Kick-off memo: twin thruster for small ROVs and bait boats

Our dealers' customers build and repair small ROVs and bait boats. They ask for one bolt-on unit that both drives and steers the vehicle. I want a twin ducted underwater thruster: two electric thrusters side by side on one mount. The vehicle must run ahead and astern and turn on the spot.

We plan 400 units a year. This is a premium product: long life and easy repair come before a low price.

Targets:
- Static thrust, both sides together: at least 80 N ahead and 50 N astern.
- At most 150 mm wide, 150 mm long and 90 mm below the hull's mounting face, and at most 700 g, all without leads.
- The hull offers four M3 screws: a rear pair 70 mm apart and a front pair 64 mm apart, 40 mm further forward on the same centreline. From 30 mm ahead of the front pair, the hull is open for the leads.
- Supply is 25.2 V. The dry hull holds one reversible, sensorless three-phase controller of 30 A for each side, with an adjustable current limit.
- It works in fresh and sea water, down to 30 m, often over sand.
- Weed and stones will jam propellers. The drive must hold the torque that 30 A gives.
- Owners must be able to take out the rotating parts and rinse them with hand tools, with the unit still on the hull. Dealers must be able to change a propeller the same way.

We are a small motor shop that machines in lots. There is no money for production moulds or dies, and winding and assembly are done by hand.

**Design reasoning**

**Two jets in 150 mm**

Each side owes 40 N ahead and 25 N astern. The width allows two ducts of about 73 mm with a small gap between them. That would take a 70 mm throat, which saves a tenth of the ideal power over 63 mm but uses up the whole width. I settle on 63 mm throats in 66 mm ducts, with the axes 70 mm apart. The unit is then 136 mm wide, with 4 mm between the ducts.

The throat less a 12 mm propeller hub passes water through 3,000 mm². For 40 N the jet needs √(40 / (1025 × 0.0030)) = 3.6 m/s, an ideal ½ × 40 × 3.6 = 72 W. An open propeller of the same area needs 102 W, so the ducts earn their weight. They also keep stones and lines off the tips.

Real blades this small waste much of the power. I expect a 60 mm, four-blade propeller of 63 mm pitch to take 0.5 N m at about 5,600 rpm, or 290 W, and to give 46 N ahead and 32 N astern. That estimate is good to perhaps 10% and needs a tank run. I size the structure for 48 N either way.

A rudder or a swivel would add a joint that sand can block, and a rudder does little with the vehicle standing still. With one side ahead and the other astern, (46 + 32) N × 35 mm gives 2.7 N m of turning moment, so both thrusters stay fixed. The propellers are of opposite hand, so that their torques cancel when both drive the same way.

**Letting the water in**

A sealed motor needs a shaft seal that bears 3 bar at 30 m and runs in sand, and its heat must cross trapped air. I flood the motor instead and cast the winding and the magnets in epoxy. A geared motor would be smaller, but its gears need oil and so the seal again. The drive is therefore direct, with an outrunner.

Torque sets its size. A stock core of 31 mm with 13.3 mm of length has its gap at a radius of about 16 mm, so 0.5 N m means 23 kPa of shear there. A 30 mm motor of that length would have its gap near 11 mm and need twice the shear. Mine becomes 40 mm outside.

Wound for 330 rpm a volt, it gives 0.029 N m an ampere, so 18 A gives 0.52 N m. At 5,600 rpm the winding induces 17 V and loses 18 A × 0.2 Ω = 3.6 V, which 25.2 V covers. The copper loss is 18² × 0.2 = 65 W. At an estimated 0.6 K/W to the water that is 39 K, or about 45 K once the warm copper's resistance has risen, to be tested. The controllers are to be set to 20 A, with 30 A for 5 s.

Epoxy skins of 0.3 mm cover teeth and magnets and leave 0.48 mm of water between them. The seam by which grit enters is 0.4 mm, so what gets in can pass when driving ahead. Astern, up to 0.15 mm of end play opens it to 0.55 mm, so the 0.4 mm must shrink to 0.3 mm. The can is mild steel, because it carries the magnets' flux. It is zinc-plated, and painted outside.

A 40 mm motor close ahead of the propeller would block 40% of the throat. A 24 mm long hub therefore carries the propeller back and narrows from 24.5 to 12 mm, leaving 22 mm of open water between motor and duct.

**Thrust, torque and one clip**

Two zirconia bearings, 5 × 11 × 5 mm, stand 29 mm apart in the stator's tube. They cannot rust. Thrust ahead goes from the rotor cap through a shim into the rear one. Astern, the shaft's head pulls the shaft, and an E-clip and a shim press on the front one.

The motor's pilot passes right through its bracket, so the clip lies in the open. With the clip off, the whole rotor draws out rearward through the duct, which serves the owner's rinse.

Torque does not use the shaft. It runs from the magnets through a comb in the cap, four M3 screws and the hub to a tongue in a slot of the propeller. A jam at 30 A gives at most 30 × 0.029 = 0.87 N m. On the tongue's two halves, at a mean radius of 4.25 mm, that is 102 N each over 5.25 mm², or 20 MPa. Reversing loads the tongue and not the nut, and one nut frees the propeller.

**Keeping the tips off the duct**

The tips have 1.5 mm of clearance, but motor and duct are separate pieces. Milling everything from one block would align them, but 136 × 130 × 75 mm of aluminium weighs 3.6 kg before cutting. I use one frame milled from plate, with two bored ducts and two motor brackets.

Screws alone cannot align a bracket. Their 0.2 mm of play over a 17 mm spread would swing the tips nearly 2 mm, into the duct. A key of 2.95 × 31.9 mm under each frame pad, in a keyway of 3 × 32 mm, cuts that to 0.15 mm. With all play taken up, 1.2 mm remains.

The frame's deck is 5 mm thick. The pads hang 8 mm lower, which shortens the brackets and keeps their screw heads below the hull. Thrust at 42 mm under the hull gives 48 × 42 = 2.0 N m a side. Where a leg is about 11 mm wide, some 1.5 N m remains on 47 mm³, or 32 MPa, which is little for 6061-T6, with its yield of about 275 MPa. The pads have a second set of holes 20 mm forward, and the two front cross bars have three 3 mm holes each.

**Made in lots of a few dozen**

With 400 units a year and no dies, metal parts are turned or milled from bar, tube, angle and plate. Bores that must run true to each other are turned in one chucking. Aluminium is anodised; shafts are 316. The epoxy is cast against PTFE tools that we turn ourselves. Core, magnets, bearings, clips, screws and plugs are bought.

Three 3 mm silicone leads leave each motor inboard through a squeezed grommet, pass under the crossbar and rise through the frame's small window, at least 34 mm ahead of the front hull screws (30 needed). They end in keyed plugs, which are not watertight and belong in the dry hull.

**Order of work**

Wind the core and solder it to its board and leads. Bond it on the base, fit the grommet and cast. Bed the bearings in low-strength retainer, so that they come out cold. Build the rotor, cast its magnets, add the hub and balance it. Screw the stator to its bracket, guide the rotor in, and fit shim and clip, then propeller and nut. The thruster goes onto its key, the duct slides over the propeller from behind, and the leads are threaded last.

**Against the memo**

- Thrust: to be tested. I expect 92 N ahead and 64 N astern.
- Size: met, at 136 mm wide, 130 mm long and 75 mm below the mounting face, against 150, 150 and 90 mm.
- Mass: met on estimate. I reckon 600 g, and adding up the pieces gives 628 g of the 700 g allowed.
- Hull screws: the holes match (pairs 70 and 64 mm apart, 40 mm between), but the seating stays open. The duct screws' heads stand 3.5 mm above the mounting face, so the hull needs reliefs or 4 mm spacers, which make the height 79 mm. Sinking the heads would leave only 1 mm of deck. Neither remedy is drawn, and the buyer must choose.
- Supply: met on estimate, as full thrust takes 18 A of the controller's 30 A. The winding's temperature is to be tested.
- Steering and turning on the spot: met by the layout, though the 2.7 N m of turning moment rests on the thrust estimate.
- Jam torque: to be tested. The tongue holds it easily, but there is no shear pin or clutch, and a stone caught at full speed can bend a blade or a shaft. That blow must be worked out before release, and a shear pin added if either yields.
- Fresh and sea water, sand, 30 m and long life: to be tested, once the seam is cut to 0.3 mm. Scratched paint on the steel can is the first place I would look, and rust there means a tougher coating.
- Rinsing and propeller change on the hull: met, with one clip and one nut. The thin shims come loose with the rotor and are easily lost, so spares must go with each unit.
- No production moulds or dies: met, as the only moulds are the PTFE tools for the epoxy, which we turn ourselves. Price: not costed.

Two weak spots remain. No clamp holds the leads on the frame, and a burnt winding means a new stator, because it is cast in. The front bars need a clamp, and dealers must be asked whether a new stator is easy enough a repair.

design.py (build123d, millimetres) builds the pieces and their assembly, and ends with product, the parts list, where each made piece names the folder of its shop programs. Its other words: bodies: what moves as one, the first standing still; joins: how the copies of a body hold; joints: a tree, each at 0 in the pose drawn; cables: drawn only; order: each copy with the way it comes from, and how far; show: about six seconds of the product at work; stands: false if it is held, hung or bolted down; mounted: what a wall, door or bench holds; part_of: the larger machine; carries: the load of its use; yearly: how many are made in a year; spec: the ratings, loads, sizes and flows of such a product; drives: what moves each axis. Part 1 of 2:

FILE: design.py
"""Twin ducted underwater thruster: two flooded outrunner motors with 60 mm propellers under one milled frame.

The rear (+y) is the duct end; left (-x) and right are as seen from the front. Round pieces are built along their own z, which points to the rear.
"""
import functools
import math

from build123d import *


# ---- Layout
SPACING = 70  # between the rotor axes
LENGTH = 130
DUCT_D = 66
AXIS_DROP = 42  # rotor axes under the mounting face
AXIS_Z = DUCT_D / 2
TOP = AXIS_Z + AXIS_DROP
AXIS_X = SPACING / 2
REAR = LENGTH / 2
SEAT_Y = -12  # face between motor and bracket
EDGE = 0.3  # broken edges and lead-ins
M3, M3_CLEAR, M3_PITCH = 3, 3.4, 0.5
M3_HEAD_D, M3_HEAD_H, M3_KEY = 5.5, 3, 2.5  # ISO 4762
WASHER_D, WASHER_BORE, WASHER_T = 7, 3.2, 0.5  # ISO 7089
LONG_SCREW, SHORT_SCREW = 10, 8

# ---- Frame; its z = 0 is the mounting face
DECK = 5
STEP = 8  # pads under the mounting face
PAD = 4
LEG_END = SEAT_Y + 3  # rear face of the wall that joins each pad to the deck
WINDOW_X, WINDOW_WIDE_X, WINDOW_R = 17.5, 25, 5
# Corners of the right half, as (x, y, radius)
OUTLINE = [(51.6, REAR, 2), (59.5, 42.2, 30), (35.2, 23.9, 15), (35.2, 6.8, 22), (42.6, -1.9, 6), (41.2, -9.3, 6),
           (44, -13.7, 4), (52, -15.4, 8), (55, -28, 40), (55, -51, 35), (50.6, -REAR, 5)]
LARGE_WINDOW = [(WINDOW_X, 62, WINDOW_R), (WINDOW_X, 39, WINDOW_R), (WINDOW_WIDE_X, 37, WINDOW_R),
                (WINDOW_WIDE_X, -1.8, WINDOW_R), (WINDOW_X, -3.8, WINDOW_R), (WINDOW_X, -25, WINDOW_R)]
SMALL_WINDOW_Y, SMALL_WINDOW_L = -41, 20
STEP_Y, STEP_R = -12.8, 6.5
STEP_X = {-1: 23, 1: 19}  # inner walls of the left and right pad
STEP_NOSE = [(41, STEP_Y, 2.5), (44, -6, 0)]  # the deck's rounded corner beside each pad
STEP_CORNER = 0.8  # the deck's blunted front corners
RIM_CLEAR_X, RIM_CLEAR_Y = 2.5, 0.8  # the chamfer round each pad stops short of the deck's walls
MOUNT_Y, MOUNT_ROWS, MOUNT_REAR, MOUNT_FRONT = 38, 40, 70, 64  # four M3 to the vehicle
MOUNT_HOLES = [(s * w / 2, y) for w, y in ((MOUNT_REAR, MOUNT_Y), (MOUNT_FRONT, MOUNT_Y - MOUNT_ROWS)) for s in (-1, 1)]
BAR_PITCH, BAR_ROWS, BAR_HOLE = 10, (-28, -58), 3
BAR_HOLES = [(k * BAR_PITCH, y) for y in BAR_ROWS for k in (-1, 0, 1)]
FOOT_OFFSET = -4.5  # both hole patterns lie this far to the left of their rotor axis
FOOT_ROW_Y, SPARE_SHIFT = -20, 20
FOOT_SPREAD = 8.5
FOOT_PATTERN = [(-FOOT_SPREAD, 0), (FOOT_SPREAD, 0), (0, -5.5), (0, -21.5)]  # the first three carry screws
PAD_HOLES = [(s * AXIS_X + FOOT_OFFSET + x, FOOT_ROW_Y + y - shift) for s in (-1, 1) for shift in (0, SPARE_SHIFT) for x, y in FOOT_PATTERN]
HOLE_EDGE = 0.2
GROOVE_W, GROOVE_DEPTH, GROOVE_END, GROOVE_R = 8, 0.5, 41, 3.2  # keeps each duct in line
# A key under each pad lies in a keyway of the bracket; its play lets the blade tips move 0.15 to either side
KEYWAY_W, KEYWAY_L, KEYWAY_DEPTH, KEY_H, KEY_PLAY = 3, 32, 1.8, 1.5, 0.05
KEY_X, KEY_Y = FOOT_OFFSET + FOOT_SPREAD / 2, -18  # from the rotor axis and the seat face

# ---- Duct
DUCT_MOUTH, DUCT_L = 63.5, 21
DUCT_BORE, DUCT_FLARE = 63, 2.5  # the throat, 1.5 clear of the blade tips and 1.2 with all play taken up
DUCT_Y = REAR - DUCT_L
RIB_W, RIB_R = GROOVE_W - 0.1, 4.5
RIB_H = AXIS_DROP - DECK + GROOVE_DEPTH
DUCT_SCREW_PITCH = 12
DUCT_SCREWS_Z = [DUCT_L / 2 + s * DUCT_SCREW_PITCH / 2 for s in (-1, 1)]
DUCT_HOLES = [(s * AXIS_X, DUCT_Y + z) for s in (-1, 1) for z in DUCT_SCREWS_Z]

# ---- Motor bracket; its origin is on the rotor axis, in the seat face
BRACKET_W = 35
UPRIGHT_T = 5.5
BRACKET_H = AXIS_DROP - STEP - PAD
FOOT_W, FOOT_L, FOOT_T, FOOT_R = 26, 36, 6, 3.5
FOOT_HOLES = [(FOOT_OFFSET + x, FOOT_ROW_Y - SEAT_Y + y) for x, y in FOOT_PATTERN]
PILOT_D, PILOT_L, PILOT_PLAY = 14, UPRIGHT_T + 0.5, 0.04  # passes right through, so that the rotor's clip lies in the open
MOTOR_PCD, MOTOR_SCREWS = 25, 4

# ---- Motor; lengths count from the seat face
MOTOR_D = 40
BASE_L, BASE_CHAMFER, SEAM = 10.4, 3, 0.4
CAN_L = 16.2
CAP_BAND, CAP_L = 1.8, 7
CAN_AT = BASE_L + SEAM
CAP_AT = CAN_AT + CAN_L
HUB_AT = CAP_AT + CAP_L
BEARING_BORE, BEARING_D, BEARING_W = 5, 11, 5  # size 685
BEARING_INNER_D, BEARING_SHIELD_D, BEARING_RACE_D = 6.9, 7.3, 9.5
TUBE_D, TUBE_END, TUBE_FLAT = 14, 28, 6.5
TUBE_BORE = 10.2  # leaves 0.35 of each outer ring's face free for a drift
SEAT_D, JOURNAL_D = BEARING_D + 0.02, BEARING_BORE - 0.01  # the ceramic rings are bedded in retainer outside and slide inside
GLUE = 0.04  # play of a bonded seat
CUP_FLOOR, LEDGE_D, BOARD_AT, SHOULDER_D = 7, 18, 8, 16
BASE_HOLE_DEPTH, BASE_THREAD = 6.1, 5.3
EXIT_ANGLE = 45  # the leads leave upward and inboard
LEAD_D = 3  # 16 AWG silicone wire
LEAD_PITCH, LEAD_AT, LEAD_PAD_X = 4, 6, 10.4
CHANNEL_H, CHANNEL_END = 4, 8.5  # way of the leads through the base's wall
PORT_H, GROMMET_X, GROMMET_T = 5.4, 16, 3  # its widened mouth, closed all round, in which the grommet sits against a shoulder
GROMMET_H, GROMMET_HOLE = PORT_H + 0.3, LEAD_D - 0.4  # squeezed by 23% between lead and port
BOARD_D, BOARD_T, BOARD_PLAY, LEAD_HOLE, TAIL_HOLE = 30.6, 1, 0.15, 2, 1.4

# Rotor with fourteen magnets, north and south in turn; a comb on the cap's spigot spaces them and takes their torque
CAN_BORE, SPIGOT_L, SPIGOT_PLAY = 37.2, 6, 0.08  # zinc and anodising take up half of the play, epoxy the rest
MAGNETS, MAGNET_T, MAGNET_W, MAGNET_L = 14, 2, 6.4, 13.5
MAGNET_R = (CAN_BORE - GLUE) / 2 - MAGNET_T
POCKET_W, POCKET_DEPTH = MAGNET_W + 0.1, 4
MAGNET_AT = CAN_L - SPIGOT_L + POCKET_DEPTH - MAGNET_L  # from the can's open end
CAP_ROOM_D, CAP_ROOM, CAP_NOSE_D = 34.4, 1.7, 6.8
BOSS_D, BOSS_L = 10, 4  # lengthens the shaft's seat and centres the hub
SHIM_D, SHIM_T = 7, 0.2  # the front one is picked from 0.1 to 0.3 to leave 0.05 to 0.15 of end play
HUB_PCD, HUB_SCREWS, COUNTERBORE_D, COUNTERBORE_DEPTH = 18, 4, 6, 3.2
HEAD_D, HEAD_L, SHAFT_PRESS = 7, 1.5, 0.023  # the seat is drawn at the top of 5 r6, for the cap's reamed 5 H7
CLIP_GROOVE_D, CLIP_D, CLIP_T, CLIP_PLAY, SHAFT_TAIL = 4, 9, 0.7, 0.05, 1.5  # DIN 6799 4
CLIP_ANGLE = 45  # it slides off between two motor screws
NOSE_AT = TUBE_END + SHIM_T
FLOOR_AT = CAP_AT + CAP_ROOM
HEAD_AT = HUB_AT + BOSS_L
CLIP_AT = -PILOT_L - SHIM_T - CLIP_T
SHAFT_END = CLIP_AT - CLIP_PLAY - SHAFT_TAIL

# Stock core with twelve teeth, 13 of iron high; the sizes hold over its 0.15 of baked epoxy powder, which insulates slots and ends
TEETH, CORE_D, YOKE_D, TOOTH_W, TIP_X, SLOT_MOUTH, SLOT_R = 12, 31, 17.5, 2.8, 14.3, 1.5, 0.2
CORE_L = 13.3  # within 0.2
CORE_AT = CAN_AT + MAGNET_AT + (MAGNET_L - CORE_L) / 2
TOOTH_ANGLE = 360 / TEETH
# Six pairs of 2 x 27 turns, whose copper fills half of the slots
COIL_FROM, COIL_TO, COIL_GAP, WIRE_D, TAIL_R = 8.9, 14.1, 0.1, 0.475, 13.6
TINNED_D, TINNED_L = 1.2, 1.5  # each wire's end is folded back and tinned

# Epoxy over teeth and magnets, cast against tools that centre on the rotor's axis; at least half of it is left at the worst tolerances.
# The coil ends have 0.75. The water gap between the two skins, 0.48, is wider than the seam, so that grit which gets in passes.
SKIN, POTTING_R = 0.3, 1
POTTING_D = CORE_D + 2 * SKIN
POTTING_BORE = 2 * (MAGNET_R - SKIN)
MOULD_D, MOULD_LID, MOULD_SKIRT, SPRUE_D, SPRUE_PCD = 48, 10, 1.2, 3, 23
MANDREL_L, MANDREL_RELIEF_D, MANDREL_RELIEF = 25, 7.5, 1

# ---- Hub, propeller and nut
HUB_D, HUB_STRAIGHT = 24.5, 2.5
HUB_L, NECK_D = 24, 12
RECESS_DEPTH, FIT = BOSS_L + HEAD_L + 0.5, 0.03
HUB_HOLE_DEPTH, HUB_THREAD = 7.6, 6.8
STUD_D, STUD_HEAD_D, STUD_HEAD_L, STUD_FLATS = 5, 7, 8, 6
M4, M4_PITCH, STUD_THREAD, RUN_OUT = 4, 0.7, 6.1, 1.2
STUD_HEAD_END, SET_SCREW_AT, FLAT_W = RECESS_DEPTH + STUD_HEAD_L, 9.4, 4  # from the hub's face
TONGUE_W, TONGUE_H, SLOT_W, SLOT_DEPTH = 2.88, 1.5, 3, 1.7
PROP_D, BLADES = 60, 4
PROP_L, PROP_PITCH, BLADE_RAKE, BLADE_AT, BLADE_LAND = 9.5, 63, 17, 3.5, 0.5
BLADE_CAMBER = 0.02  # a section's middle stands ahead of the helix by this share of its width
# Blade sections as (radius, leading edge, trailing edge, thickness along the axis)
BLADE = [(5, -2, 1.5, 5), (10, -6.2, 5.4, 3), (15, -8.6, 9, 2.2), (20, -9.4, 12.6, 1.7), (25, -7.5, 14, 1.4), (30.5, -2, 11, 1.1)]
PROP_AT = HUB_AT + HUB_L
NUT_AT = PROP_AT + PROP_L
NUT_L, NUT_FLATS, NUT_GRIP, NUT_THREAD, NUT_HOLE_DEPTH = REAR - SEAT_Y - NUT_AT, 11, 5.3, 6.4, 7.6
NUT_NOSE = [(NECK_D / 2, 5.8, 7), (2.6, NUT_L, 3)]
STUD_L = HUB_L - STUD_HEAD_END + PROP_L + NUT_GRIP
SHANK_L = STUD_L - STUD_THREAD - RUN_OUT
BLADE_POSE = {-1: 34, 1: 168}  # first blade of each rotor, up from +x

# ---- Plugs and leads
PLUG_W, PLUG_H, PLUG_L, PLUG_PITCH, PLUG_KEY, PLUG_PIN_D, PLUG_SOCKET, PLUG_WALL = 21, 8.4, 22, 6.4, 2.4, 3.5, 8, 0.8  # MR60
PLUG_X, PLUG_Y, PLUG_CUP, PLUG_ENTRY = {-1: -11, 1: 14}, -172, 5, LEAD_D + 0.2
# Each lead's place in the grommet and its way under the crossbar and over the front bar
LEADS = {
    -1: [(0, [(-11.6, -9.2, 55.6), (-6.5, -18, 63.6), (-5.4, -29.4, 67.3), (-6.7, -39.8, 69.2), (-10.6, -50.6, 76.9), (-9.9, -58.3, 79.8), (-6.3, -66.1, 80.7), (-3.3, -74.1, 80.1), (-4.1, -83.3, 79.6)]),
         (-1, [(-14.6, -11.2, 57.2), (-9.1, -18.6, 60.6), (-2.9, -28.5, 65.3), (-3.5, -39.4, 76.1), (-6.6, -48.6, 78.6), (-7.5, -56.6, 77.9), (-8.6, -64.2, 76.9), (-10, -74.7, 78.2), (-7.6, -83.8, 77.5)]),
         (1, [(-12.6, -9.2, 50.9), (-10.1, -19.4, 57.5), (-9.5, -30.2, 65.6), (-7.2, -41, 73.4), (-3.6, -50.4, 76.8), (-3.1, -59.1, 82.3), (-4.6, -67.4, 84.1), (-6.2, -74.8, 81.2), (-5, -83, 75.3)])],
    1: [(0, [(11.1, -9.4, 55.3), (4.7, -17, 59), (1.4, -28.7, 65.6), (0.2, -40.8, 73.7), (2.4, -51.3, 80.8), (7.5, -58.9, 83.1), (11.6, -66.6, 81.9), (13.9, -74.6, 79.2), (14.5, -83.2, 77.5)]),
        (1, [(13.2, -10.5, 57.2), (7.8, -17.6, 61.9), (5.1, -29.4, 67.3), (3.6, -40.7, 73.3), (3.4, -50.3, 76.8), (4.8, -58.4, 77.1), (8.1, -66.4, 77.9), (10.4, -74.7, 79.7), (9.4, -83.7, 79.5)]),
        (-1, [(12.1, -9.6, 51.3), (9, -20.3, 58.1), (4, -30.2, 63), (4.7, -39.8, 68.7), (6.6, -50.3, 76.8), (6.4, -58.8, 80.1), (6.2, -66.9, 80.7), (7.3, -74.5, 78.5), (11.3, -83.1, 75.3)])]}
# The twisted run from there down to the plug: stations as (y, z), and its start as (x, first lead's angle)
DROP = [(-93, 75), (-103, 70), (-112, 62), (-118, 52), (-122, 41), (-126, 30), (-132, 19), (-141, 10), (-153, 5.5)]
DROP_START, TWIST_R, TWIST_STEP = {-1: (-5.5, 100), 1: (12, 50)}, 2.2, 55

BOTTOM = (Align.CENTER, Align.CENTER, Align.MIN)


def polar(radius, angle):
    return radius * math.cos(math.radians(angle)), radius * math.sin(math.radians(angle))


def rounded(corners, plane=Plane.XY):
    """A sketch through corners (x, y) or (x, y, radius)."""
    with BuildSketch() as shape:
        with BuildLine():
            Polyline([c[:2] for c in corners], close=True)
        make_face()
        for x, y, radius in (c for c in corners if len(c) > 2 and c[2]):
            fillet(shape.vertices().sort_by_distance((x, y, 0))[0], radius)
    face = shape.face()
    return plane * (face if face.normal_at().Z > 0 else -face)


def both_sides(half):
    return half + [(-x, y, r) for x, y, r in reversed(half)]


def turned(profile):
    """The half section (radius, z) of a round piece."""
    return rounded(profile, Plane.XZ)


# ---------------------------------------------------------------- Frame, ducts and brackets
def pad_outline(side):
    """All that is sunk for one pad, running out over the frame's edge."""
    out = LENGTH / 2 + 10
    corners = [(STEP_X[side] - STEP_CORNER - out + REAR, -out, 0), (STEP_X[side], STEP_CORNER - REAR, 2 * STEP_CORNER), (STEP_X[side], STEP_Y, STEP_R),
               *STEP_NOSE, (out, STEP_NOSE[-1][1], 0), (out, -out, 0)]
    return rounded([(side * x, y, r) for x, y, r in corners])


def groove_outline(side):
    x, out = side * AXIS_X, REAR + 10
    return rounded([(x - GROOVE_W / 2, out), (x - GROOVE_W / 2, GROOVE_END, GROOVE_R), (x + GROOVE_W / 2, GROOVE_END, GROOVE_R), (x + GROOVE_W / 2, out)])


def keyway_outline(play=0):
    """In the bracket's coordinates; less the play, it is the frame's key."""
    with BuildSketch() as keyway:
        with Locations((KEY_X, KEY_Y)):
            SlotOverall(KEYWAY_L - 2 * play, KEYWAY_W - play, rotation=90)
    return keyway.face()


def key_outline(side):
    return Pos(side * AXIS_X, SEAT_Y) * keyway_outline(KEY_PLAY)


def pad_rims():
    """What the chamfer round the pads takes off."""
    with BuildPart() as pads:
        extrude(Pos(0, 0, -STEP) * rounded(both_sides(OUTLINE)), amount=PAD, dir=(0, 0, -1))
        chamfer(pads.faces().sort_by(Axis.Z)[-1].edges(), EDGE)
    with BuildPart() as rims:
        for side in (-1, 1):
            with Locations((side * (STEP_X[side] + RIM_CLEAR_X + REAR / 2), STEP_Y - RIM_CLEAR_Y, -STEP)):
                Box(REAR, REAR, 2 * EDGE, align=(Align.CENTER, Align.MAX, Align.MAX))
        add(pads.part, mode=Mode.SUBTRACT)
    return rims.part


def frame_plan():
    with BuildSketch() as plan:
        add(rounded(both_sides(OUTLINE)))
        add(rounded(both_sides(LARGE_WINDOW)), mode=Mode.SUBTRACT)
        with Locations((0, SMALL_WINDOW_Y)):
            RectangleRounded(2 * WINDOW_X, SMALL_WINDOW_L, WINDOW_R, mode=Mode.SUBTRACT)
    return plan.sketch


def make_frame():
    height = STEP + PAD
    with BuildPart() as frame:
        extrude(frame_plan(), amount=height, dir=(0, 0, -1))
        for side in (-1, 1):
            extrude(pad_outline(side), amount=STEP, dir=(0, 0, -1), mode=Mode.SUBTRACT)
        chamfer(frame.faces().sort_by(Axis.Z)[-1].edges(), EDGE)
        add(pad_rims(), mode=Mode.SUBTRACT)
        # The underside is relieved over the motors, and between the pads for the leads
        with BuildSketch(Plane.XY.offset(-height)):
            with Locations((0, LEG_END)):
                Rectangle(LENGTH, LENGTH, align=(Align.CENTER, Align.MIN))
            Rectangle(2 * WINDOW_X, 2 * LENGTH)
        extrude(amount=height - DECK, mode=Mode.SUBTRACT)
        for side in (-1, 1):
            extrude(Pos(0, 0, -DECK) * groove_outline(side), amount=GROOVE_DEPTH, dir=(0, 0, 1), mode=Mode.SUBTRACT)
            extrude(Pos(0, 0, -height) * key_outline(side), amount=KEY_H, dir=(0, 0, -1))
        chamfer(frame.edges().group_by(Axis.Z)[0], EDGE)
        with Locations(*MOUNT_HOLES):
            Hole(M3 / 2)
        with Locations(*DUCT_HOLES):
            Hole(M3_CLEAR / 2)
        with Locations(*[(x, y, -STEP) for x, y in PAD_HOLES]):
            CounterSinkHole(M3_CLEAR / 2, M3_CLEAR / 2 + HOLE_EDGE, counter_sink_angle=90)
        with Locations(*BAR_HOLES):
            CounterSinkHole(BAR_HOLE / 2, BAR_HOLE / 2 + EDGE, counter_sink_angle=90)
    return frame.part


def duct_section():
    with BuildSketch() as section:
        Circle(DUCT_D / 2)
        Rectangle(RIB_W, RIB_H, align=(Align.CENTER, Align.MAX))
        fillet(section.vertices().filter_by(lambda v: abs(abs(v.X) - RIB_W / 2) < 0.01 and v.Y > -DUCT_D / 2), RIB_R)
    return section.sketch


def duct_flares():
    """The arcs from the throat out to the front and the rear mouth."""
    return [Edge.make_tangent_arc((DUCT_BORE / 2, z - way * DUCT_FLARE), (0, way), (DUCT_MOUTH / 2, z)) for z, way in ((0, -1), (DUCT_L, 1))]


def make_duct():
    with BuildPart() as duct:
        extrude(duct_section(), amount=DUCT_L)
        chamfer(duct.edges().filter_by(Plane.XY), HOLE_EDGE)
        with BuildSketch(Plane.XZ):
            with BuildLine():
                add(duct_flares())
                Line((DUCT_BORE / 2, DUCT_FLARE), (DUCT_BORE / 2, DUCT_L - DUCT_FLARE))
                Polyline((DUCT_MOUTH / 2, 0), (0, 0), (0, DUCT_L), (DUCT_MOUTH / 2, DUCT_L))
            make_face()
        revolve(axis=Axis.Z, mode=Mode.SUBTRACT)
        with Locations(*[Plane((0, -RIB_H, z), z_dir=(0, -1, 0)) for z in DUCT_SCREWS_Z]):
            Hole(M3 / 2, RIB_H / 2)
    return duct.part


def upright_outline():
    with BuildSketch() as upright:
        Circle(BRACKET_W / 2)
        Rectangle(BRACKET_W, BRACKET_H, align=(Align.CENTER, Align.MIN))
    return upright.sketch


def foot_outline():
    left, right = -BRACKET_W / 2, FOOT_W - BRACKET_W / 2
    return rounded([(left, 0), (left, -FOOT_L, FOOT_R), (right, -FOOT_L, FOOT_R), (right, -UPRIGHT_T, FOOT_R), (-left, -UPRIGHT_T), (-left, 0)])


def make_motor_bracket():
    with BuildPart() as bracket:
        extrude(Plane.XZ * upright_outline(), amount=UPRIGHT_T)
        extrude(Pos(0, 0, BRACKET_H) * foot_outline(), amount=FOOT_T, dir=(0, 0, -1))
        extrude(Pos(0, 0, BRACKET_H) * keyway_outline(), amount=KEYWAY_DEPTH, dir=(0, 0, -1), mode=Mode.SUBTRACT)
        chamfer(bracket.faces().sort_by(Axis.Z)[-1].inner_wires()[0].edges(), EDGE)
        with Locations(Plane((0, 0, 0), x_dir=(1, 0, 0), z_dir=(0, 1, 0))):
            CounterSinkHole(PILOT_D / 2, PILOT_D / 2 + EDGE, UPRIGHT_T, counter_sink_angle=90)
            with PolarLocations(MOTOR_PCD / 2, MOTOR_SCREWS):
                Hole(M3_CLEAR / 2, UPRIGHT_T)
        with Locations(*[(x, y, BRACKET_H) for x, y in FOOT_HOLES]):
            Hole(M3 / 2, FOOT_T)
    return bracket.part


# ---------------------------------------------------------------- Stator
def round_the_leads(height):
    """An oblong round the three leads."""
    with BuildSketch() as oblong:
        SlotCenterToCenter(2 * LEAD_PITCH, height)
    return oblong.face()


def across_leads(x):
    return Plane((x, 0, LEAD_AT), x_dir=(0, 1, 0), z_dir=(1, 0, 0))


@functools.cache
def make_stator_base():
    pilot, tube, seat, rim = (PILOT_D - PILOT_PLAY) / 2, (TUBE_D - GLUE) / 2, SEAT_D / 2, MOTOR_D / 2
    with BuildPart() as base:
        revolve(turned([
            (seat + EDGE, -PILOT_L), (pilot - EDGE, -PILOT_L), (pilot, EDGE - PILOT_L), (pilot, 0), (rim - BASE_CHAMFER, 0), (rim, BASE_CHAMFER),
            (rim, BASE_L - HOLE_EDGE), (rim - HOLE_EDGE, BASE_L), (POTTING_D / 2, BASE_L), (POTTING_D / 2, CUP_FLOOR), (LEDGE_D / 2, CUP_FLOOR),
            (LEDGE_D / 2, BOARD_AT), (SHOULDER_D / 2, BOARD_AT), (SHOULDER_D / 2, CORE_AT), (tube, CORE_AT), (tube, TUBE_END - EDGE), (tube - EDGE, TUBE_END),
            (seat + EDGE, TUBE_END), (seat, TUBE_END - EDGE), (seat, TUBE_END - BEARING_W), (TUBE_BORE / 2, TUBE_END - BEARING_W),
            (TUBE_BORE / 2, BEARING_W - PILOT_L), (seat, BEARING_W - PILOT_L), (seat, EDGE - PILOT_L)]), Axis.Z)
        # One flat clocks the core and the board
        with Locations((TUBE_FLAT - GLUE / 2, 0, BOARD_AT)):
            Box(SHOULDER_D / 2 - TUBE_FLAT + 1, SHOULDER_D, TUBE_END, align=(Align.MIN, Align.CENTER, Align.MIN), mode=Mode.SUBTRACT)
        for x, height in ((CHANNEL_END, CHANNEL_H), (GROMMET_X, PORT_H)):
            extrude(across_leads(x) * round_the_leads(height), amount=rim, mode=Mode.SUBTRACT)
        with PolarLocations(MOTOR_PCD / 2, MOTOR_SCREWS, EXIT_ANGLE):
            Cylinder(M3 / 2, BASE_THREAD, align=BOTTOM, mode=Mode.SUBTRACT)
            Cylinder((M3 - M3_PITCH) / 2, BASE_HOLE_DEPTH, align=BOTTOM, mode=Mode.SUBTRACT)
    return base.part


def slot_outline():
    """One winding slot about +x, open through the rim."""
    half = math.radians(TOOTH_ANGLE / 2)
    beside = lambda along: (along * math.cos(half) + TOOTH_W / 2 * math.sin(half), along * math.sin(half) - TOOTH_W / 2 * math.cos(half))
    root, neck = beside(math.sqrt(YOKE_D ** 2 - TOOTH_W ** 2) / 2), beside(TIP_X)
    lip = neck[0] + (neck[1] - SLOT_MOUTH / 2) * math.tan(half)
    side = [(*root, SLOT_R), (*neck, SLOT_R), (lip, SLOT_MOUTH / 2, SLOT_R), (CORE_D / 2 + 1, SLOT_MOUTH / 2, 0)]
    return rounded(side + [(x, -y, r) for x, y, r in reversed(side)])


@functools.cache
def make_stator_core():
    with BuildSketch() as bore:
        Circle(TUBE_D / 2)
        with Locations((TUBE_FLAT, 0)):
            Rectangle(CORE_D, CORE_D, align=(Align.MAX, Align.CENTER), mode=Mode.INTERSECT)
    slot = slot_outline()
    with BuildPart() as core:
        with BuildSketch():
            Circle(CORE_D / 2)
            add(bore.sketch, mode=Mode.SUBTRACT)
            with PolarLocations(0, TEETH):
                add(slot, mode=Mode.SUBTRACT)
        extrude(amount=CORE_L)
    return core.part


@functools.cache
def make_coil_pair():
    """Two neighbouring teeth wound opposite ways from one wire; z = 0 is the core's front face, and both ends run into the board."""
    with BuildPart() as coil:
        for x in (COIL_FROM, COIL_TO):
            build = x * math.tan(math.radians(TOOTH_ANGLE / 2)) - (COIL_GAP + TOOTH_W) / 2
            with BuildSketch(Plane.YZ.offset(x)):
                with Locations((0, CORE_L / 2)):
                    RectangleRounded(TOOTH_W + 2 * build, CORE_L + 2 * build, build + SLOT_R)
        loft()
        Box(CORE_D, TOOTH_W, CORE_L, align=BOTTOM, mode=Mode.SUBTRACT)
        with Locations((TAIL_R, 0, BOARD_AT - CORE_AT)):
            Cylinder(WIRE_D / 2, CORE_AT - BOARD_AT - 1, align=BOTTOM)
            Cylinder(TINNED_D / 2, TINNED_L, align=BOTTOM)
    with BuildPart() as pair:
        with PolarLocations(0, 2, -TOOTH_ANGLE / 2, 2 * TOOTH_ANGLE):
            add(coil.part)
        with Locations((TAIL_R - 1, 0, CORE_L + WIRE_D)):
            Cylinder(WIRE_D / 2, 2, rotation=(90, 0, 0))
    return pair.part


LEAD_PADS = [(LEAD_PAD_X, k * LEAD_PITCH) for k in (-1, 0, 1)]
TAIL_PADS = [polar(TAIL_R, (k - 0.5) * TOOTH_ANGLE) for k in range(TEETH)]


@functools.cache
def make_joining_board():
    with BuildPart() as board:
        with BuildSketch():
            Circle(SHOULDER_D / 2 + BOARD_PLAY)
            with Locations((TUBE_FLAT + BOARD_PLAY, 0)):
                Rectangle(BOARD_D, BOARD_D, align=(Align.MAX, Align.CENTER), mode=Mode.INTERSECT)
        eye = extrude(amount=BOARD_T, mode=Mode.PRIVATE)
        Cylinder(BOARD_D / 2, BOARD_T, align=BOTTOM)
        add(eye, mode=Mode.SUBTRACT)
        with Locations(*LEAD_PADS):
            Hole(LEAD_HOLE / 2)
        with Locations(*TAIL_PADS):
            Hole(TAIL_HOLE / 2)
    return board.part


def make_grommet():
    """Seals on each lead and on the port by its squeeze, cushions the leads where they leave, and closes the channel against the epoxy."""
    with BuildPart() as grommet:
        extrude(round_the_leads(GROMMET_H), amount=GROMMET_T)
        with Locations(*[(y, 0) for _, y in LEAD_PADS]):
            Hole(GROMMET_HOLE / 2)
    return grommet.part


def make_stator_potting():
    """Epoxy round core, coils, board and solder joints, as the base's cup and the stator mould form it."""
    inside = TUBE_FLAT - EDGE
    with BuildPart() as potting:
        revolve(turned([(inside, CUP_FLOOR), (POTTING_D / 2, CUP_FLOOR), (POTTING_D / 2, TUBE_END, POTTING_R), (inside, TUBE_END)]), Axis.Z)
        extrude(across_leads(CHANNEL_END) * round_the_leads(CHANNEL_H), amount=GROMMET_X - CHANNEL_END)
        add(make_stator_base(), mode=Mode.SUBTRACT)
        with Locations((0, 0, CORE_AT)):
            Cylinder(SHOULDER_D / 2, CORE_L, align=BOTTOM, mode=Mode.SUBTRACT)
            add(make_stator_core(), mode=Mode.SUBTRACT)
            with PolarLocations(0, TEETH // 2):
                add(make_coil_pair(), mode=Mode.SUBTRACT)
        with Locations((0, 0, BOARD_AT)):
            Cylinder(BOARD_D / 2, BOARD_T, align=BOTTOM, mode=Mode.SUBTRACT)
        # A pull on a lead goes through its strands to the tinned end, which is soldered through the board and cast in
        with Locations(*[Plane((x - LEAD_HOLE / 2, y, LEAD_AT), z_dir=(1, 0, 0)) for x, y in LEAD_PADS]):
            Cylinder(LEAD_D / 2, MOTOR_D, align=BOTTOM, mode=Mode.SUBTRACT)
        with Locations(*[(x, y, LEAD_AT) for x, y in LEAD_PADS]):
            Cylinder((LEAD_HOLE - BOARD_PLAY) / 2, BOARD_AT - LEAD_AT, align=BOTTOM, mode=Mode.SUBTRACT)
    return potting.part


# ---------------------------------------------------------------- Rotor
def make_rotor_can():
    bore, rim = CAN_BORE / 2, MOTOR_D / 2
    with BuildPart() as can:
        revolve(turned([(bore, 0), (rim, 0), (rim, CAN_L), (bore, CAN_L)]), Axis.Z)
        chamfer(can.edges().filter_by(GeomType.CIRCLE), HOLE_EDGE)
    return can.part


@functools.cache
def make_magnet():
    """An arc with parallel flanks, about +x."""
    with BuildPart() as magnet:
        with BuildSketch():
            Circle(MAGNET_R + MAGNET_T)
            Circle(MAGNET_R, mode=Mode.SUBTRACT)
            Rectangle(MOTOR_D, MAGNET_W, align=(Align.MIN, Align.CENTER), mode=Mode.INTERSECT)
        extrude(amount=MAGNET_L)
    return magnet.part


def pockets():
    """The gaps of the comb, one for each magnet."""
    with BuildSketch() as gaps:
        with PolarLocations(MAGNET_R + MAGNET_T / 2, MAGNETS):
            Rectangle(2 * MAGNET_T, POCKET_W)
    return gaps.sketch


def make_magnet_potting():
    """One unbroken sleeve of epoxy from the can's open end (z = 0) to the cap's floor, over the magnets, their ends and the comb; the mandrel forms its bore."""
    inside, comb, floor = POTTING_BORE / 2, CAN_L - SPIGOT_L, FLOOR_AT - CAN_AT
    with BuildPart() as potting:
        with BuildSketch(Plane.XY.offset(comb)):
            add(pockets())
            Circle(CAN_BORE / 2, mode=Mode.INTERSECT)
            Circle(CAP_ROOM_D / 2, mode=Mode.SUBTRACT)
        extrude(amount=POCKET_DEPTH)
        revolve(turned([(inside, HOLE_EDGE), (CAN_BORE / 2, HOLE_EDGE), (CAN_BORE / 2, comb), (CAP_ROOM_D / 2, comb), (CAP_ROOM_D / 2, floor), (inside, floor)]), Axis.Z)
        # Each magnet with its bed of glue
        with BuildSketch(Plane.XY.offset(MAGNET_AT)):
            add(pockets())
            Circle(MAGNET_R, mode=Mode.SUBTRACT)
        extrude(amount=MAGNET_L, mode=Mode.SUBTRACT)
    return potting.part


def make_rotor_cap():
    """z = 0 is the face on the can."""
    rim, spigot, bore, boss, nose_end, boss_end = MOTOR_D / 2, (CAN_BORE - SPIGOT_PLAY) / 2, BEARING_BORE / 2, (BOSS_D - FIT) / 2, NOSE_AT - CAP_AT, HEAD_AT - CAP_AT
    with BuildPart() as cap:
        revolve(turned([
            (bore, nose_end), (CAP_NOSE_D / 2, nose_end), (CAP_NOSE_D / 2, CAP_ROOM), (CAP_ROOM_D / 2, CAP_ROOM), (CAP_ROOM_D / 2, -SPIGOT_L),
            (spigot - EDGE, -SPIGOT_L), (spigot, EDGE - SPIGOT_L), (spigot, 0), (rim, 0), (rim, CAP_BAND), (HUB_D / 2, CAP_L), (boss, CAP_L),
            (boss, boss_end - EDGE), (boss - EDGE, boss_end), (bore + EDGE, boss_end), (bore, boss_end - EDGE)]), Axis.Z)
        extrude(Pos(0, 0, -SPIGOT_L) * pockets(), amount=POCKET_DEPTH, dir=(0, 0, 1), mode=Mode.SUBTRACT)
        with Locations(Plane((0, 0, CAP_ROOM), x_dir=(1, 0, 0), z_dir=(0, 0, -1))), PolarLocations(HUB_PCD / 2, HUB_SCREWS, 45):
            CounterBoreHole(M3_CLEAR / 2, COUNTERBORE_D / 2, COUNTERBORE_DEPTH)
    return cap.part


def make_motor_shaft():
    """z = 0 is the motor's seat face."""
    journal, seat, groove = JOURNAL_D / 2, (BEARING_BORE + SHAFT_PRESS) / 2, CLIP_GROOVE_D / 2
    with BuildPart() as shaft:
        revolve(turned([
            (0, SHAFT_END), (journal - EDGE, SHAFT_END), (journal, SHAFT_END + EDGE), (journal, CLIP_AT - CLIP_PLAY), (groove, CLIP_AT - CLIP_PLAY),
            (groove, CLIP_AT + CLIP_T), (journal, CLIP_AT + CLIP_T), (journal, NOSE_AT), (seat, NOSE_AT + HOLE_EDGE), (seat, HEAD_AT), (HEAD_D / 2, HEAD_AT),
            (HEAD_D / 2, HEAD_AT + HEAD_L), (0, HEAD_AT + HEAD_L)]), Axis.Z)
    return shaft.part


def hub_curve():
    """The hub's flank, from the motor to the propeller."""
    return Edge.make_tangent_arc((HUB_D / 2, HUB_STRAIGHT), (0, 1), (NECK_D / 2, HUB_L))


def make_hub():
    recess, socket, bore = BOSS_D / 2, STUD_HEAD_D / 2, STUD_D / 2
    with BuildPart() as hub:
        with BuildSketch(Plane.XZ):
            with BuildLine():
                add(hub_curve())
                Polyline((NECK_D / 2, HUB_L), (NECK_D / 2, HUB_L + TONGUE_H), (bore, HUB_L + TONGUE_H), (bore, STUD_HEAD_END), (socket, STUD_HEAD_END),
                         (socket, RECESS_DEPTH + EDGE), (socket + EDGE, RECESS_DEPTH), (recess, RECESS_DEPTH), (recess, EDGE), (recess + EDGE, 0),
                         (HUB_D / 2, 0), (HUB_D / 2, HUB_STRAIGHT))
            make_face()
        revolve(axis=Axis.Z)
        # The tongue that drives the propeller
        with Locations((0, 0, HUB_L)), Locations(*[(0, s * (TONGUE_W + NECK_D) / 2) for s in (-1, 1)]):
            Box(HUB_D, NECK_D, TONGUE_H, align=BOTTOM, mode=Mode.SUBTRACT)
        with PolarLocations(HUB_PCD / 2, HUB_SCREWS, 45):
            Cylinder(M3 / 2, HUB_THREAD, align=BOTTOM, mode=Mode.SUBTRACT)
            Cylinder((M3 - M3_PITCH) / 2, HUB_HOLE_DEPTH, align=BOTTOM, mode=Mode.SUBTRACT)
        with Locations((0, 0, SET_SCREW_AT)):
            Cylinder(M3 / 2, 2 * HUB_D, rotation=(0, 90, 0), mode=Mode.SUBTRACT)
    return hub.part


def make_propeller_shaft():
    """z = 0 is the head's shoulder."""
    head, shank, major, tip = (STUD_HEAD_D - FIT) / 2, (STUD_D - FIT) / 2, M4 / 2, M4_PITCH * 2 / 3
    with BuildPart() as shaft:
        revolve(turned([(0, -STUD_HEAD_L), (head, -STUD_HEAD_L), (head, -EDGE), (head - EDGE, 0), (shank, 0), (shank, SHANK_L - EDGE), (shank - EDGE, SHANK_L),
                        (major, SHANK_L), (major, STUD_L - tip), (major - tip, STUD_L), (0, STUD_L)]), Axis.Z)
        with Locations(*[(s * (STUD_FLATS + STUD_HEAD_D) / 2, 0, SET_SCREW_AT - STUD_HEAD_END) for s in (-1, 1)]):
            Box(STUD_HEAD_D, 2 * STUD_HEAD_D, FLAT_W, mode=Mode.SUBTRACT)
    return shaft.part


@functools.cache
def make_blade(hand):
    """One blade along +x: lens sections whose edges lie on a helix of the propeller's pitch, cambered toward the motor. hand: 1 right, -1 left."""
    rake = math.tan(math.radians(BLADE_RAKE))
    with BuildPart() as blade:
        for x, lead, trail, thick in BLADE:
            *ends, centre = [Vector(hand * w, BLADE_AT + rake * math.hypot(w, x) + PROP_PITCH * math.atan2(w, x) / math.tau) for w in (lead, trail, (lead + trail) / 2)]
            crown = centre - Vector(0, BLADE_CAMBER * (trail - lead))
            land, belly, middle = Vector(0, BLADE_LAND / 2), Vector(0, thick / 2), crown * 2 - (ends[0] + ends[1]) / 2
            with BuildSketch(Plane.YZ.offset(x)):
                with BuildLine():
                    for s in (-1, 1):
                        Bezier(ends[0] + land * s, middle + (belly * 2 - land) * s, ends[1] + land * s)
                    for end in ends:
                        Line(end - land, end + land)
                make_face()
        loft()
        Cylinder(PROP_D / 2, PROP_D, rotation=(0, 0, 180), mode=Mode.INTERSECT)
    return blade.part


def propeller(hand):
    with BuildPart() as prop:
        Cylinder(NECK_D / 2, PROP_L, align=BOTTOM, rotation=(0, 0, 45))
        with PolarLocations(0, BLADES):
            add(make_blade(hand))
        Cylinder(STUD_D / 2, PROP_L, align=BOTTOM, mode=Mode.SUBTRACT)
        Box(NECK_D + 1, SLOT_W, 2 * SLOT_DEPTH, rotation=(0, 0, 45 * hand), mode=Mode.SUBTRACT)
    return prop.part


def make_right_propeller():
    return propeller(1)


def make_left_propeller():
    return propeller(-1)


def nut_profile():
    return [(0, 0), (NUT_FLATS / 2 - EDGE, 0), (NECK_D / 2, (NECK_D - NUT_FLATS) / 2 + EDGE), *NUT_NOSE, (0, NUT_L)]


def make_bullet_nut():
    with BuildPart() as nut:
        revolve(turned(nut_profile()), Axis.Z)
        with BuildSketch():
            RegularPolygon(NUT_FLATS / 2, 6, major_radius=False)
        extrude(amount=NUT_L, mode=Mode.INTERSECT)
        Cylinder(M4 / 2, NUT_THREAD, align=BOTTOM, mode=Mode.SUBTRACT)
        Cylinder((M4 - M4_PITCH) / 2, NUT_HOLE_DEPTH, align=BOTTOM, mode=Mode.SUBTRACT)
    return nut.part


# ---------------------------------------------------------------- Potting tools, of PTFE, which need no draft: the mould is warmed to come off, the mandrel chilled
def stator_mould():
    """A cup that stands on the base's rim and on the tube's end; z = 0 is the motor's seat face.

    Its skirt centres it on the base's band, and a waxed rod through its lid on the rear bearing's seat, which the rod keeps clean."""
    skirt, front, back = (MOTOR_D + GLUE) / 2, BASE_L - MOULD_SKIRT, TUBE_END + MOULD_LID
    with BuildPart() as mould:
        revolve(turned([(skirt, front), (MOULD_D / 2, front), (MOULD_D / 2, back), (BEARING_D / 2, back), (BEARING_D / 2, TUBE_END),
                        (POTTING_D / 2, TUBE_END, POTTING_R), (POTTING_D / 2, BASE_L), (skirt, BASE_L)]), Axis.Z)
        # Sprue and riser
        with Locations((0, 0, back)), PolarLocations(SPRUE_PCD / 2, 2):
            Hole(SPRUE_D / 2, MOULD_LID)
    return mould.part


def magnet_mandrel():
    """Slides down the motor shaft onto the cap's floor (z = 0), where it shuts the four screw holes off."""
    relief, depth = MANDREL_RELIEF_D / 2, MANDREL_RELIEF
    with BuildPart() as mandrel:
        revolve(turned([(relief, 0), (POTTING_BORE / 2, 0), (POTTING_BORE / 2, -MANDREL_L), (BEARING_BORE / 2, -MANDREL_L), (BEARING_BORE / 2, -depth), (relief, -depth)]), Axis.Z)
    return mandrel.part


# ---------------------------------------------------------------- Bought parts
def ring(outside, inside, height):
    with BuildPart() as part:
        Cylinder(outside / 2, height, align=BOTTOM)
        Hole(inside / 2)
    return part.part


def make_bearing_inner_ring():
    return ring(BEARING_INNER_D, BEARING_BORE, BEARING_W)


def make_bearing_outer_ring():
    rim, race, shield = BEARING_D / 2, BEARING_RACE_D / 2, BEARING_SHIELD_D / 2
    with BuildPart() as outer:
        revolve(turned([(race, 0), (rim, 0), (rim, BEARING_W), (race, BEARING_W), (race, BEARING_W - EDGE), (shield, BEARING_W - EDGE), (shield, EDGE), (race, EDGE)]), Axis.Z)
    return outer.part


def make_shim():
    return ring(SHIM_D, BEARING_BORE + 2 * CLIP_PLAY, SHIM_T)


def make_washer():
    return ring(WASHER_D, WASHER_BORE, WASHER_T)


def make_e_clip():
    with BuildPart() as clip:
        with BuildSketch():
            Circle(CLIP_D / 2)
            Circle(CLIP_GROOVE_D / 2, mode=Mode.SUBTRACT)
            Rectangle(CLIP_D, 0.84 * CLIP_GROOVE_D, align=(Align.MIN, Align.CENTER), mode=Mode.SUBTRACT)
            with PolarLocations(CLIP_GROOVE_D / 2 + EDGE, 2, 120, 240):
                Circle(CLIP_GROOVE_D / 4, mode=Mode.SUBTRACT)
        extrude(amount=CLIP_T)
    return clip.part


def cap_screw(length):
    with BuildPart() as screw:
        revolve(turned([(0, -length), (M3 / 2 - EDGE, -length), (M3 / 2, EDGE - length), (M3 / 2, 0), (M3_HEAD_D / 2, 0),
                        (M3_HEAD_D / 2, M3_HEAD_H - EDGE), (M3_HEAD_D / 2 - EDGE, M3_HEAD_H), (0, M3_HEAD_H)]), Axis.Z)
        with BuildSketch(Plane.XY.offset(M3_HEAD_H)):
            RegularPolygon(M3_KEY / 2, 6, major_radius=False)
        extrude(amount=-0.55 * M3_HEAD_H, mode=Mode.SUBTRACT)
    return screw.part


def make_screw():
    return cap_screw(LONG_SCREW)


def make_hub_screw():
    return cap_screw(SHORT_SCREW)


def make_set_screw():
    with BuildPart() as screw:
        revolve(turned([(0, -SHORT_SCREW), (M3 / 2 - EDGE, -SHORT_SCREW), (M3 / 2, EDGE - SHORT_SCREW), (M3 / 2, 0), (0, 0)]), Axis.Z)
        with BuildSketch():
            RegularPolygon(M3 / 4, 6, major_radius=False)
        extrude(amount=-2, mode=Mode.SUBTRACT)
    return screw.part


def make_plug():
    """Three poles in a keyed shroud; the leads enter at z = 0."""
    with BuildPart() as plug:
        with BuildSketch() as body:
            Rectangle(PLUG_W, PLUG_H)
            chamfer(body.vertices().group_by(Axis.X)[-1], PLUG_KEY)
        extrude(amount=PLUG_L)
        with BuildSketch(Plane.XY.offset(PLUG_L)):
            offset(body.sketch, -PLUG_WALL)
            with GridLocations(PLUG_PITCH, 1, 3, 1):
                Circle(PLUG_PIN_D / 2, mode=Mode.SUBTRACT)
        extrude(amount=-PLUG_SOCKET, mode=Mode.SUBTRACT)
        with GridLocations(PLUG_PITCH, 1, 3, 1):
            Cylinder(PLUG_ENTRY / 2, PLUG_CUP, align=BOTTOM, mode=Mode.SUBTRACT)
    return plug.part


# ---------------------------------------------------------------- Places
SIDES = (-1, 1)  # left, right
FLIP = Rot(180, 0, 0)


def on_axis(side, at=0, angle=0):
    """A place on a rotor axis, at a length from the seat face, with its x turned up from +x by angle."""
    return Location((side * AXIS_X, SEAT_Y + at, AXIS_Z), (-90, 0, 0)) * Rot(0, 0, -angle)


def stator(side, at=0):
    return on_axis(side, at, 90 + side * (90 - EXIT_ANGLE))


def rotor(side, at=0):
    """Its x lies along the tongue, midway between two blades."""
    return on_axis(side, at, BLADE_POSE[side] - side * 45)


def round_axis(place, diameter, count, start=0):
    return [place * Pos(*polar(diameter / 2, start + k * 360 / count)) for k in range(count)]


def lead_ways(side):
    """The three phase leads of one motor, from the joining board to the plug."""
    x0, angle0 = DROP_START[side]
    ways = []
    for k, (pad, way) in enumerate(LEADS[side]):
        start = [(stator(side) * Pos(x, pad * LEAD_PITCH, LEAD_AT)).position for x in (LEAD_PAD_X, GROMMET_X + GROMMET_T)]
        drop = []
        for i, (y, z) in enumerate(DROP):
            (y0, z0), (y1, z1) = DROP[max(i - 1, 0)], DROP[min(i + 1, len(DROP) - 1)]
            across, up = polar(TWIST_R, angle0 + 120 * k + TWIST_STEP * i)
            drop.append(Vector(x0 + (PLUG_X[side] - x0) * i / (len(DROP) - 1) + across, y, z) + Vector(0, z1 - z0, y0 - y1).normalized() * up)
        ways.append([*start, *map(Vector, way), *drop])
    for pole, way in zip((-1, 0, 1), sorted(ways, key=lambda w: w[-1].X)):
        way += [Vector(PLUG_X[side] + pole * PLUG_PITCH, y, PLUG_H / 2) for y in (PLUG_Y, PLUG_Y - PLUG_CUP)]
    return ways


def cable(way):
    steps = [(b - a).normalized() for a, b in zip(way, way[1:])]
    headings = [steps[0], steps[0], *((a + b).normalized() for a, b in zip(steps[1:-2], steps[2:-1])), steps[-1], steps[-1]]
    return {"d": LEAD_D, "finish": "black rubber", "through": [["frame", list(p), list(h)] for p, h in zip(way, headings)]}

if __name__ == "__main__":
    duct, bracket, base, core, coil_pair = make_duct(), make_motor_bracket(), make_stator_base(), make_stator_core(), make_coil_pair()
    board, grommet, stator_potting = make_joining_board(), make_grommet(), make_stator_potting()
    can, magnet, magnet_potting, cap, motor_shaft = make_rotor_can(), make_magnet(), make_magnet_potting(), make_rotor_cap(), make_motor_shaft()
    hub, propeller_shaft, nut = make_hub(), make_propeller_shaft(), make_bullet_nut()
    inner_ring, outer_ring, shim, clip = make_bearing_inner_ring(), make_bearing_outer_ring(), make_shim(), make_e_clip()
    screw, hub_screw, set_screw, washer, plug = make_screw(), make_hub_screw(), make_set_screw(), make_washer(), make_plug()
    bearings_at = (-PILOT_L, TUBE_END - BEARING_W)
    assembly = Compound(children=[
        Location((0, 0, TOP)) * make_frame(),  # Frame-1
        *[on_axis(s, DUCT_Y - SEAT_Y) * duct for s in SIDES],  # Duct
        *[Location((x, y, TOP)) * washer for x, y in DUCT_HOLES],  # Washer
        *[Location((x, y, TOP + WASHER_T)) * screw for x, y in DUCT_HOLES],  # Duct screw
        *[Location((s * AXIS_X, SEAT_Y, AXIS_Z)) * bracket for s in SIDES],  # Motor bracket
        *[Location((s * AXIS_X + x, SEAT_Y + y, TOP - STEP)) * screw for s in SIDES for x, y in FOOT_HOLES[:3]],  # Bracket screw
        *[p * FLIP * screw for s in SIDES for p in round_axis(on_axis(s, -UPRIGHT_T), MOTOR_PCD, MOTOR_SCREWS)],  # Motor screw
        *[stator(s) * base for s in SIDES],  # Stator base
        *[stator(s, BOARD_AT) * board for s in SIDES],  # Joining board
        *[stator(s, CORE_AT) * core for s in SIDES],  # Stator core
        *[stator(s, CORE_AT) * Rot(0, 0, 2 * k * TOOTH_ANGLE) * coil_pair for s in SIDES for k in range(TEETH // 2)],  # Coil pair
        *[stator(s) * across_leads(GROMMET_X).location * grommet for s in SIDES],  # Grommet
        *[stator(s) * stator_potting for s in SIDES],  # Stator potting
        *[stator(s, at) * outer_ring for s in SIDES for at in bearings_at],  # Bearing outer ring
        *[rotor(s, at) * inner_ring for s in SIDES for at in bearings_at],  # Bearing inner ring
        *[rotor(s, at) * shim for s in SIDES for at in (-PILOT_L - SHIM_T, TUBE_END)],  # Shim
        *[on_axis(s, CLIP_AT, CLIP_ANGLE) * clip for s in SIDES],  # E-clip
        *[rotor(s) * motor_shaft for s in SIDES],  # Motor shaft
        *[rotor(s, CAN_AT) * can for s in SIDES],  # Rotor can
        *[rotor(s, CAN_AT + MAGNET_AT) * Rot(0, 0, k * 360 / MAGNETS) * magnet for s in SIDES for k in range(MAGNETS)],  # Magnet
        *[rotor(s, CAN_AT) * magnet_potting for s in SIDES],  # Magnet potting
        *[rotor(s, CAP_AT) * cap for s in SIDES],  # Rotor cap
        *[p * FLIP * hub_screw for s in SIDES for p in round_axis(rotor(s, FLOOR_AT + COUNTERBORE_DEPTH), HUB_PCD, HUB_SCREWS, 45)],  # Hub screw
        *[rotor(s, HUB_AT) * hub for s in SIDES],  # Hub
        *[rotor(s, HUB_AT + STUD_HEAD_END) * propeller_shaft for s in SIDES],  # Propeller shaft
        *[rotor(s, HUB_AT + SET_SCREW_AT) * Rot(0, 90 * k, 0) * Pos(0, 0, STUD_FLATS / 2 + SHORT_SCREW) * set_screw for s in SIDES for k in (1, -1)],  # Set screw
        on_axis(-1, PROP_AT, BLADE_POSE[-1]) * make_left_propeller(),  # Left propeller-1
        on_axis(1, PROP_AT, BLADE_POSE[1]) * make_right_propeller(),  # Right propeller-1
        *[rotor(s, NUT_AT) * nut for s in SIDES],  # Bullet nut
        *[Location((PLUG_X[s], PLUG_Y, PLUG_H / 2), (90, 0, 0)) * plug for s in SIDES],  # Plug
    ])


# ---------------------------------------------------------------- Product
THRUST = 48  # N from each propeller
NAMES = {-1: "left", 1: "right"}
LOCKED = [("Bullet nut", 1, "Propeller shaft"), ("Set screw", 2, "Hub"), ("Hub screw", HUB_SCREWS, "Hub"),
          ("Motor screw", MOTOR_SCREWS, "Stator base"), ("Bracket screw", 3, "Motor bracket"), ("Duct screw", 2, "Duct")]
AFT, FORE, UP, DOWN = [0, 1, 0], [0, -1, 0], [0, 0, 1], [0, 0, -1]


def copies(side, name, count=1):
    first = count * SIDES.index(side)
    return [f"{name}-{first + k + 1}" for k in range(count)]


def copy(side, name):
    return f"{NAMES[side].title()} propeller-1" if name == "Propeller" else copies(side, name)[0]


def rotor_copies(side):
    counts = {"Bearing inner ring": 2, "Shim": 2, "E-clip": 1, "Motor shaft": 1, "Rotor can": 1, "Magnet": MAGNETS, "Magnet potting": 1, "Rotor cap": 1,
              "Hub screw": HUB_SCREWS, "Hub": 1, "Propeller shaft": 1, "Set screw": 2, "Bullet nut": 1}
    return [c for name, count in counts.items() for c in copies(side, name, count)] + [copy(side, "Propeller")]


def joins(side):
    one = functools.partial(copy, side)
    return [
        [one("Stator core"), one("Stator base"), "glue"],
        *[[c, one("Joining board"), "solder"] for c in copies(side, "Coil pair", TEETH // 2)],
        [one("Grommet"), one("Stator base"), "press"],
        # The grommet and the leads' silicone are primed, so that the epoxy holds on them
        *[[c, one("Stator potting"), "glue"] for c in [one("Stator base"), one("Stator core"), one("Joining board"), one("Grommet"), *copies(side, "Coil pair", TEETH // 2)]],
        # A low-strength retainer seals the bearings' seats, and lets go cold under a drift
        *[[c, one("Stator base"), "glue"] for c in copies(side, "Bearing outer ring", 2)],
        [one("E-clip"), one("Motor shaft"), "snap"],
        [one("Motor shaft"), one("Rotor cap"), "press"],
        # Epoxy fills the joint between the anodised spigot and the plated can, out to the seam, so that no water stands between the two metals
        [one("Rotor cap"), one("Rotor can"), "glue"],
        *[[c, one(on), "glue"] for c in [*copies(side, "Magnet", MAGNETS), one("Magnet potting")] for on in ("Rotor can", "Rotor cap")],
        *[[c, one(tapped), "glue"] for name, count, tapped in LOCKED for c in copies(side, name, count)]]


def motor_steps(side):
    one, name = functools.partial(copy, side), NAMES[side]
    put = lambda what, way, travel: {"put": what if isinstance(what, list) else [what], "from": list(way), "travel": travel}
    sideways = rotor(side).x_axis.direction
    shims, set_screws = copies(side, "Shim", 2), copies(side, "Set screw", 2)
    front_bearing, rear_bearing = map(list, zip(copies(side, "Bearing outer ring", 2), copies(side, "Bearing inner ring", 2)))
    return [
        # Coil ends and leads are soldered to the board's underside while the core is still off the base
        {"group": f"{name} core", "steps": [
            {"put": [one("Stator core")]}, *[{"put": [c], "in_place": "wound"} for c in copies(side, "Coil pair", TEETH // 2)], put(one("Joining board"), FORE, 10)]},
        {"group": f"{name} hub", "steps": [
            {"put": [one("Hub")]}, put(one("Propeller shaft"), FORE, 45), put(set_screws[0], sideways, 15), put(set_screws[1], -sideways, 15)]},
        {"group": f"{name} bell", "steps": [
            {"put": [one("Rotor cap")]}, put(one("Motor shaft"), AFT, 55), put(one("Rotor can"), FORE, 45), put(copies(side, "Magnet", MAGNETS), FORE, 45),
            # Mouth up and with the mandrel in it, the bell is filled to the can's chamfer under vacuum; the mandrel comes out when the resin has set
            {"put": [one("Magnet potting")], "in_place": "poured"},
            # With its hub on, the bell is balanced to G6.3 by shallow drill spots in the cap's floor, which are sealed with epoxy
            put(f"@{name} hub", AFT, 15), put(copies(side, "Hub screw", HUB_SCREWS), FORE, 50), put(shims[1], FORE, 45)]},
        {"group": f"{name} thruster", "steps": [
            # The leads go out through the channel ahead of the core, and the grommet slides along them into the port
            {"put": [one("Stator base")]}, put(f"@{name} core", AFT, 25), put(one("Grommet"), stator(side).x_axis.direction, 10),
            # Tube up and with the stator mould clamped on, it is filled through the sprue under vacuum. When the resin has set, the mould comes off,
            # sprue and riser are cut flush, and the stator is post-cured and its insulation tried in salt water
            {"put": [one("Stator potting")], "in_place": "poured"},
            put(front_bearing, FORE, 12), put(rear_bearing, AFT, 12),
            put(one("Motor bracket"), FORE, 12), put(copies(side, "Motor screw", MOTOR_SCREWS), FORE, 45),
            # In service this one clip frees the rotor, which draws out rearward through its duct for rinsing
            put(f"@{name} bell", AFT, 45), put(shims[0], FORE, 8), put(one("E-clip"), -on_axis(side, 0, CLIP_ANGLE).x_axis.direction, 25),
            put(one("Propeller"), AFT, 25), put(one("Bullet nut"), AFT, 12)]},
        put(f"@{name} thruster", DOWN, 30), put(copies(side, "Bracket screw", 3), UP, 25),
        put(one("Duct"), AFT, 30), put(copies(side, "Washer", 2), UP, 10), put(copies(side, "Duct screw", 2), UP, 15)]


def made(folder, finish, material="aluminium 6061-T6"):
    return {"folder": folder, "material": material, "finish": finish}


def stainless(name):
    return {"bought": name, "material": "stainless steel 316", "finish": "stainless steel"}


SILVER, BLACK = "silver anodised aluminium", "black anodised"
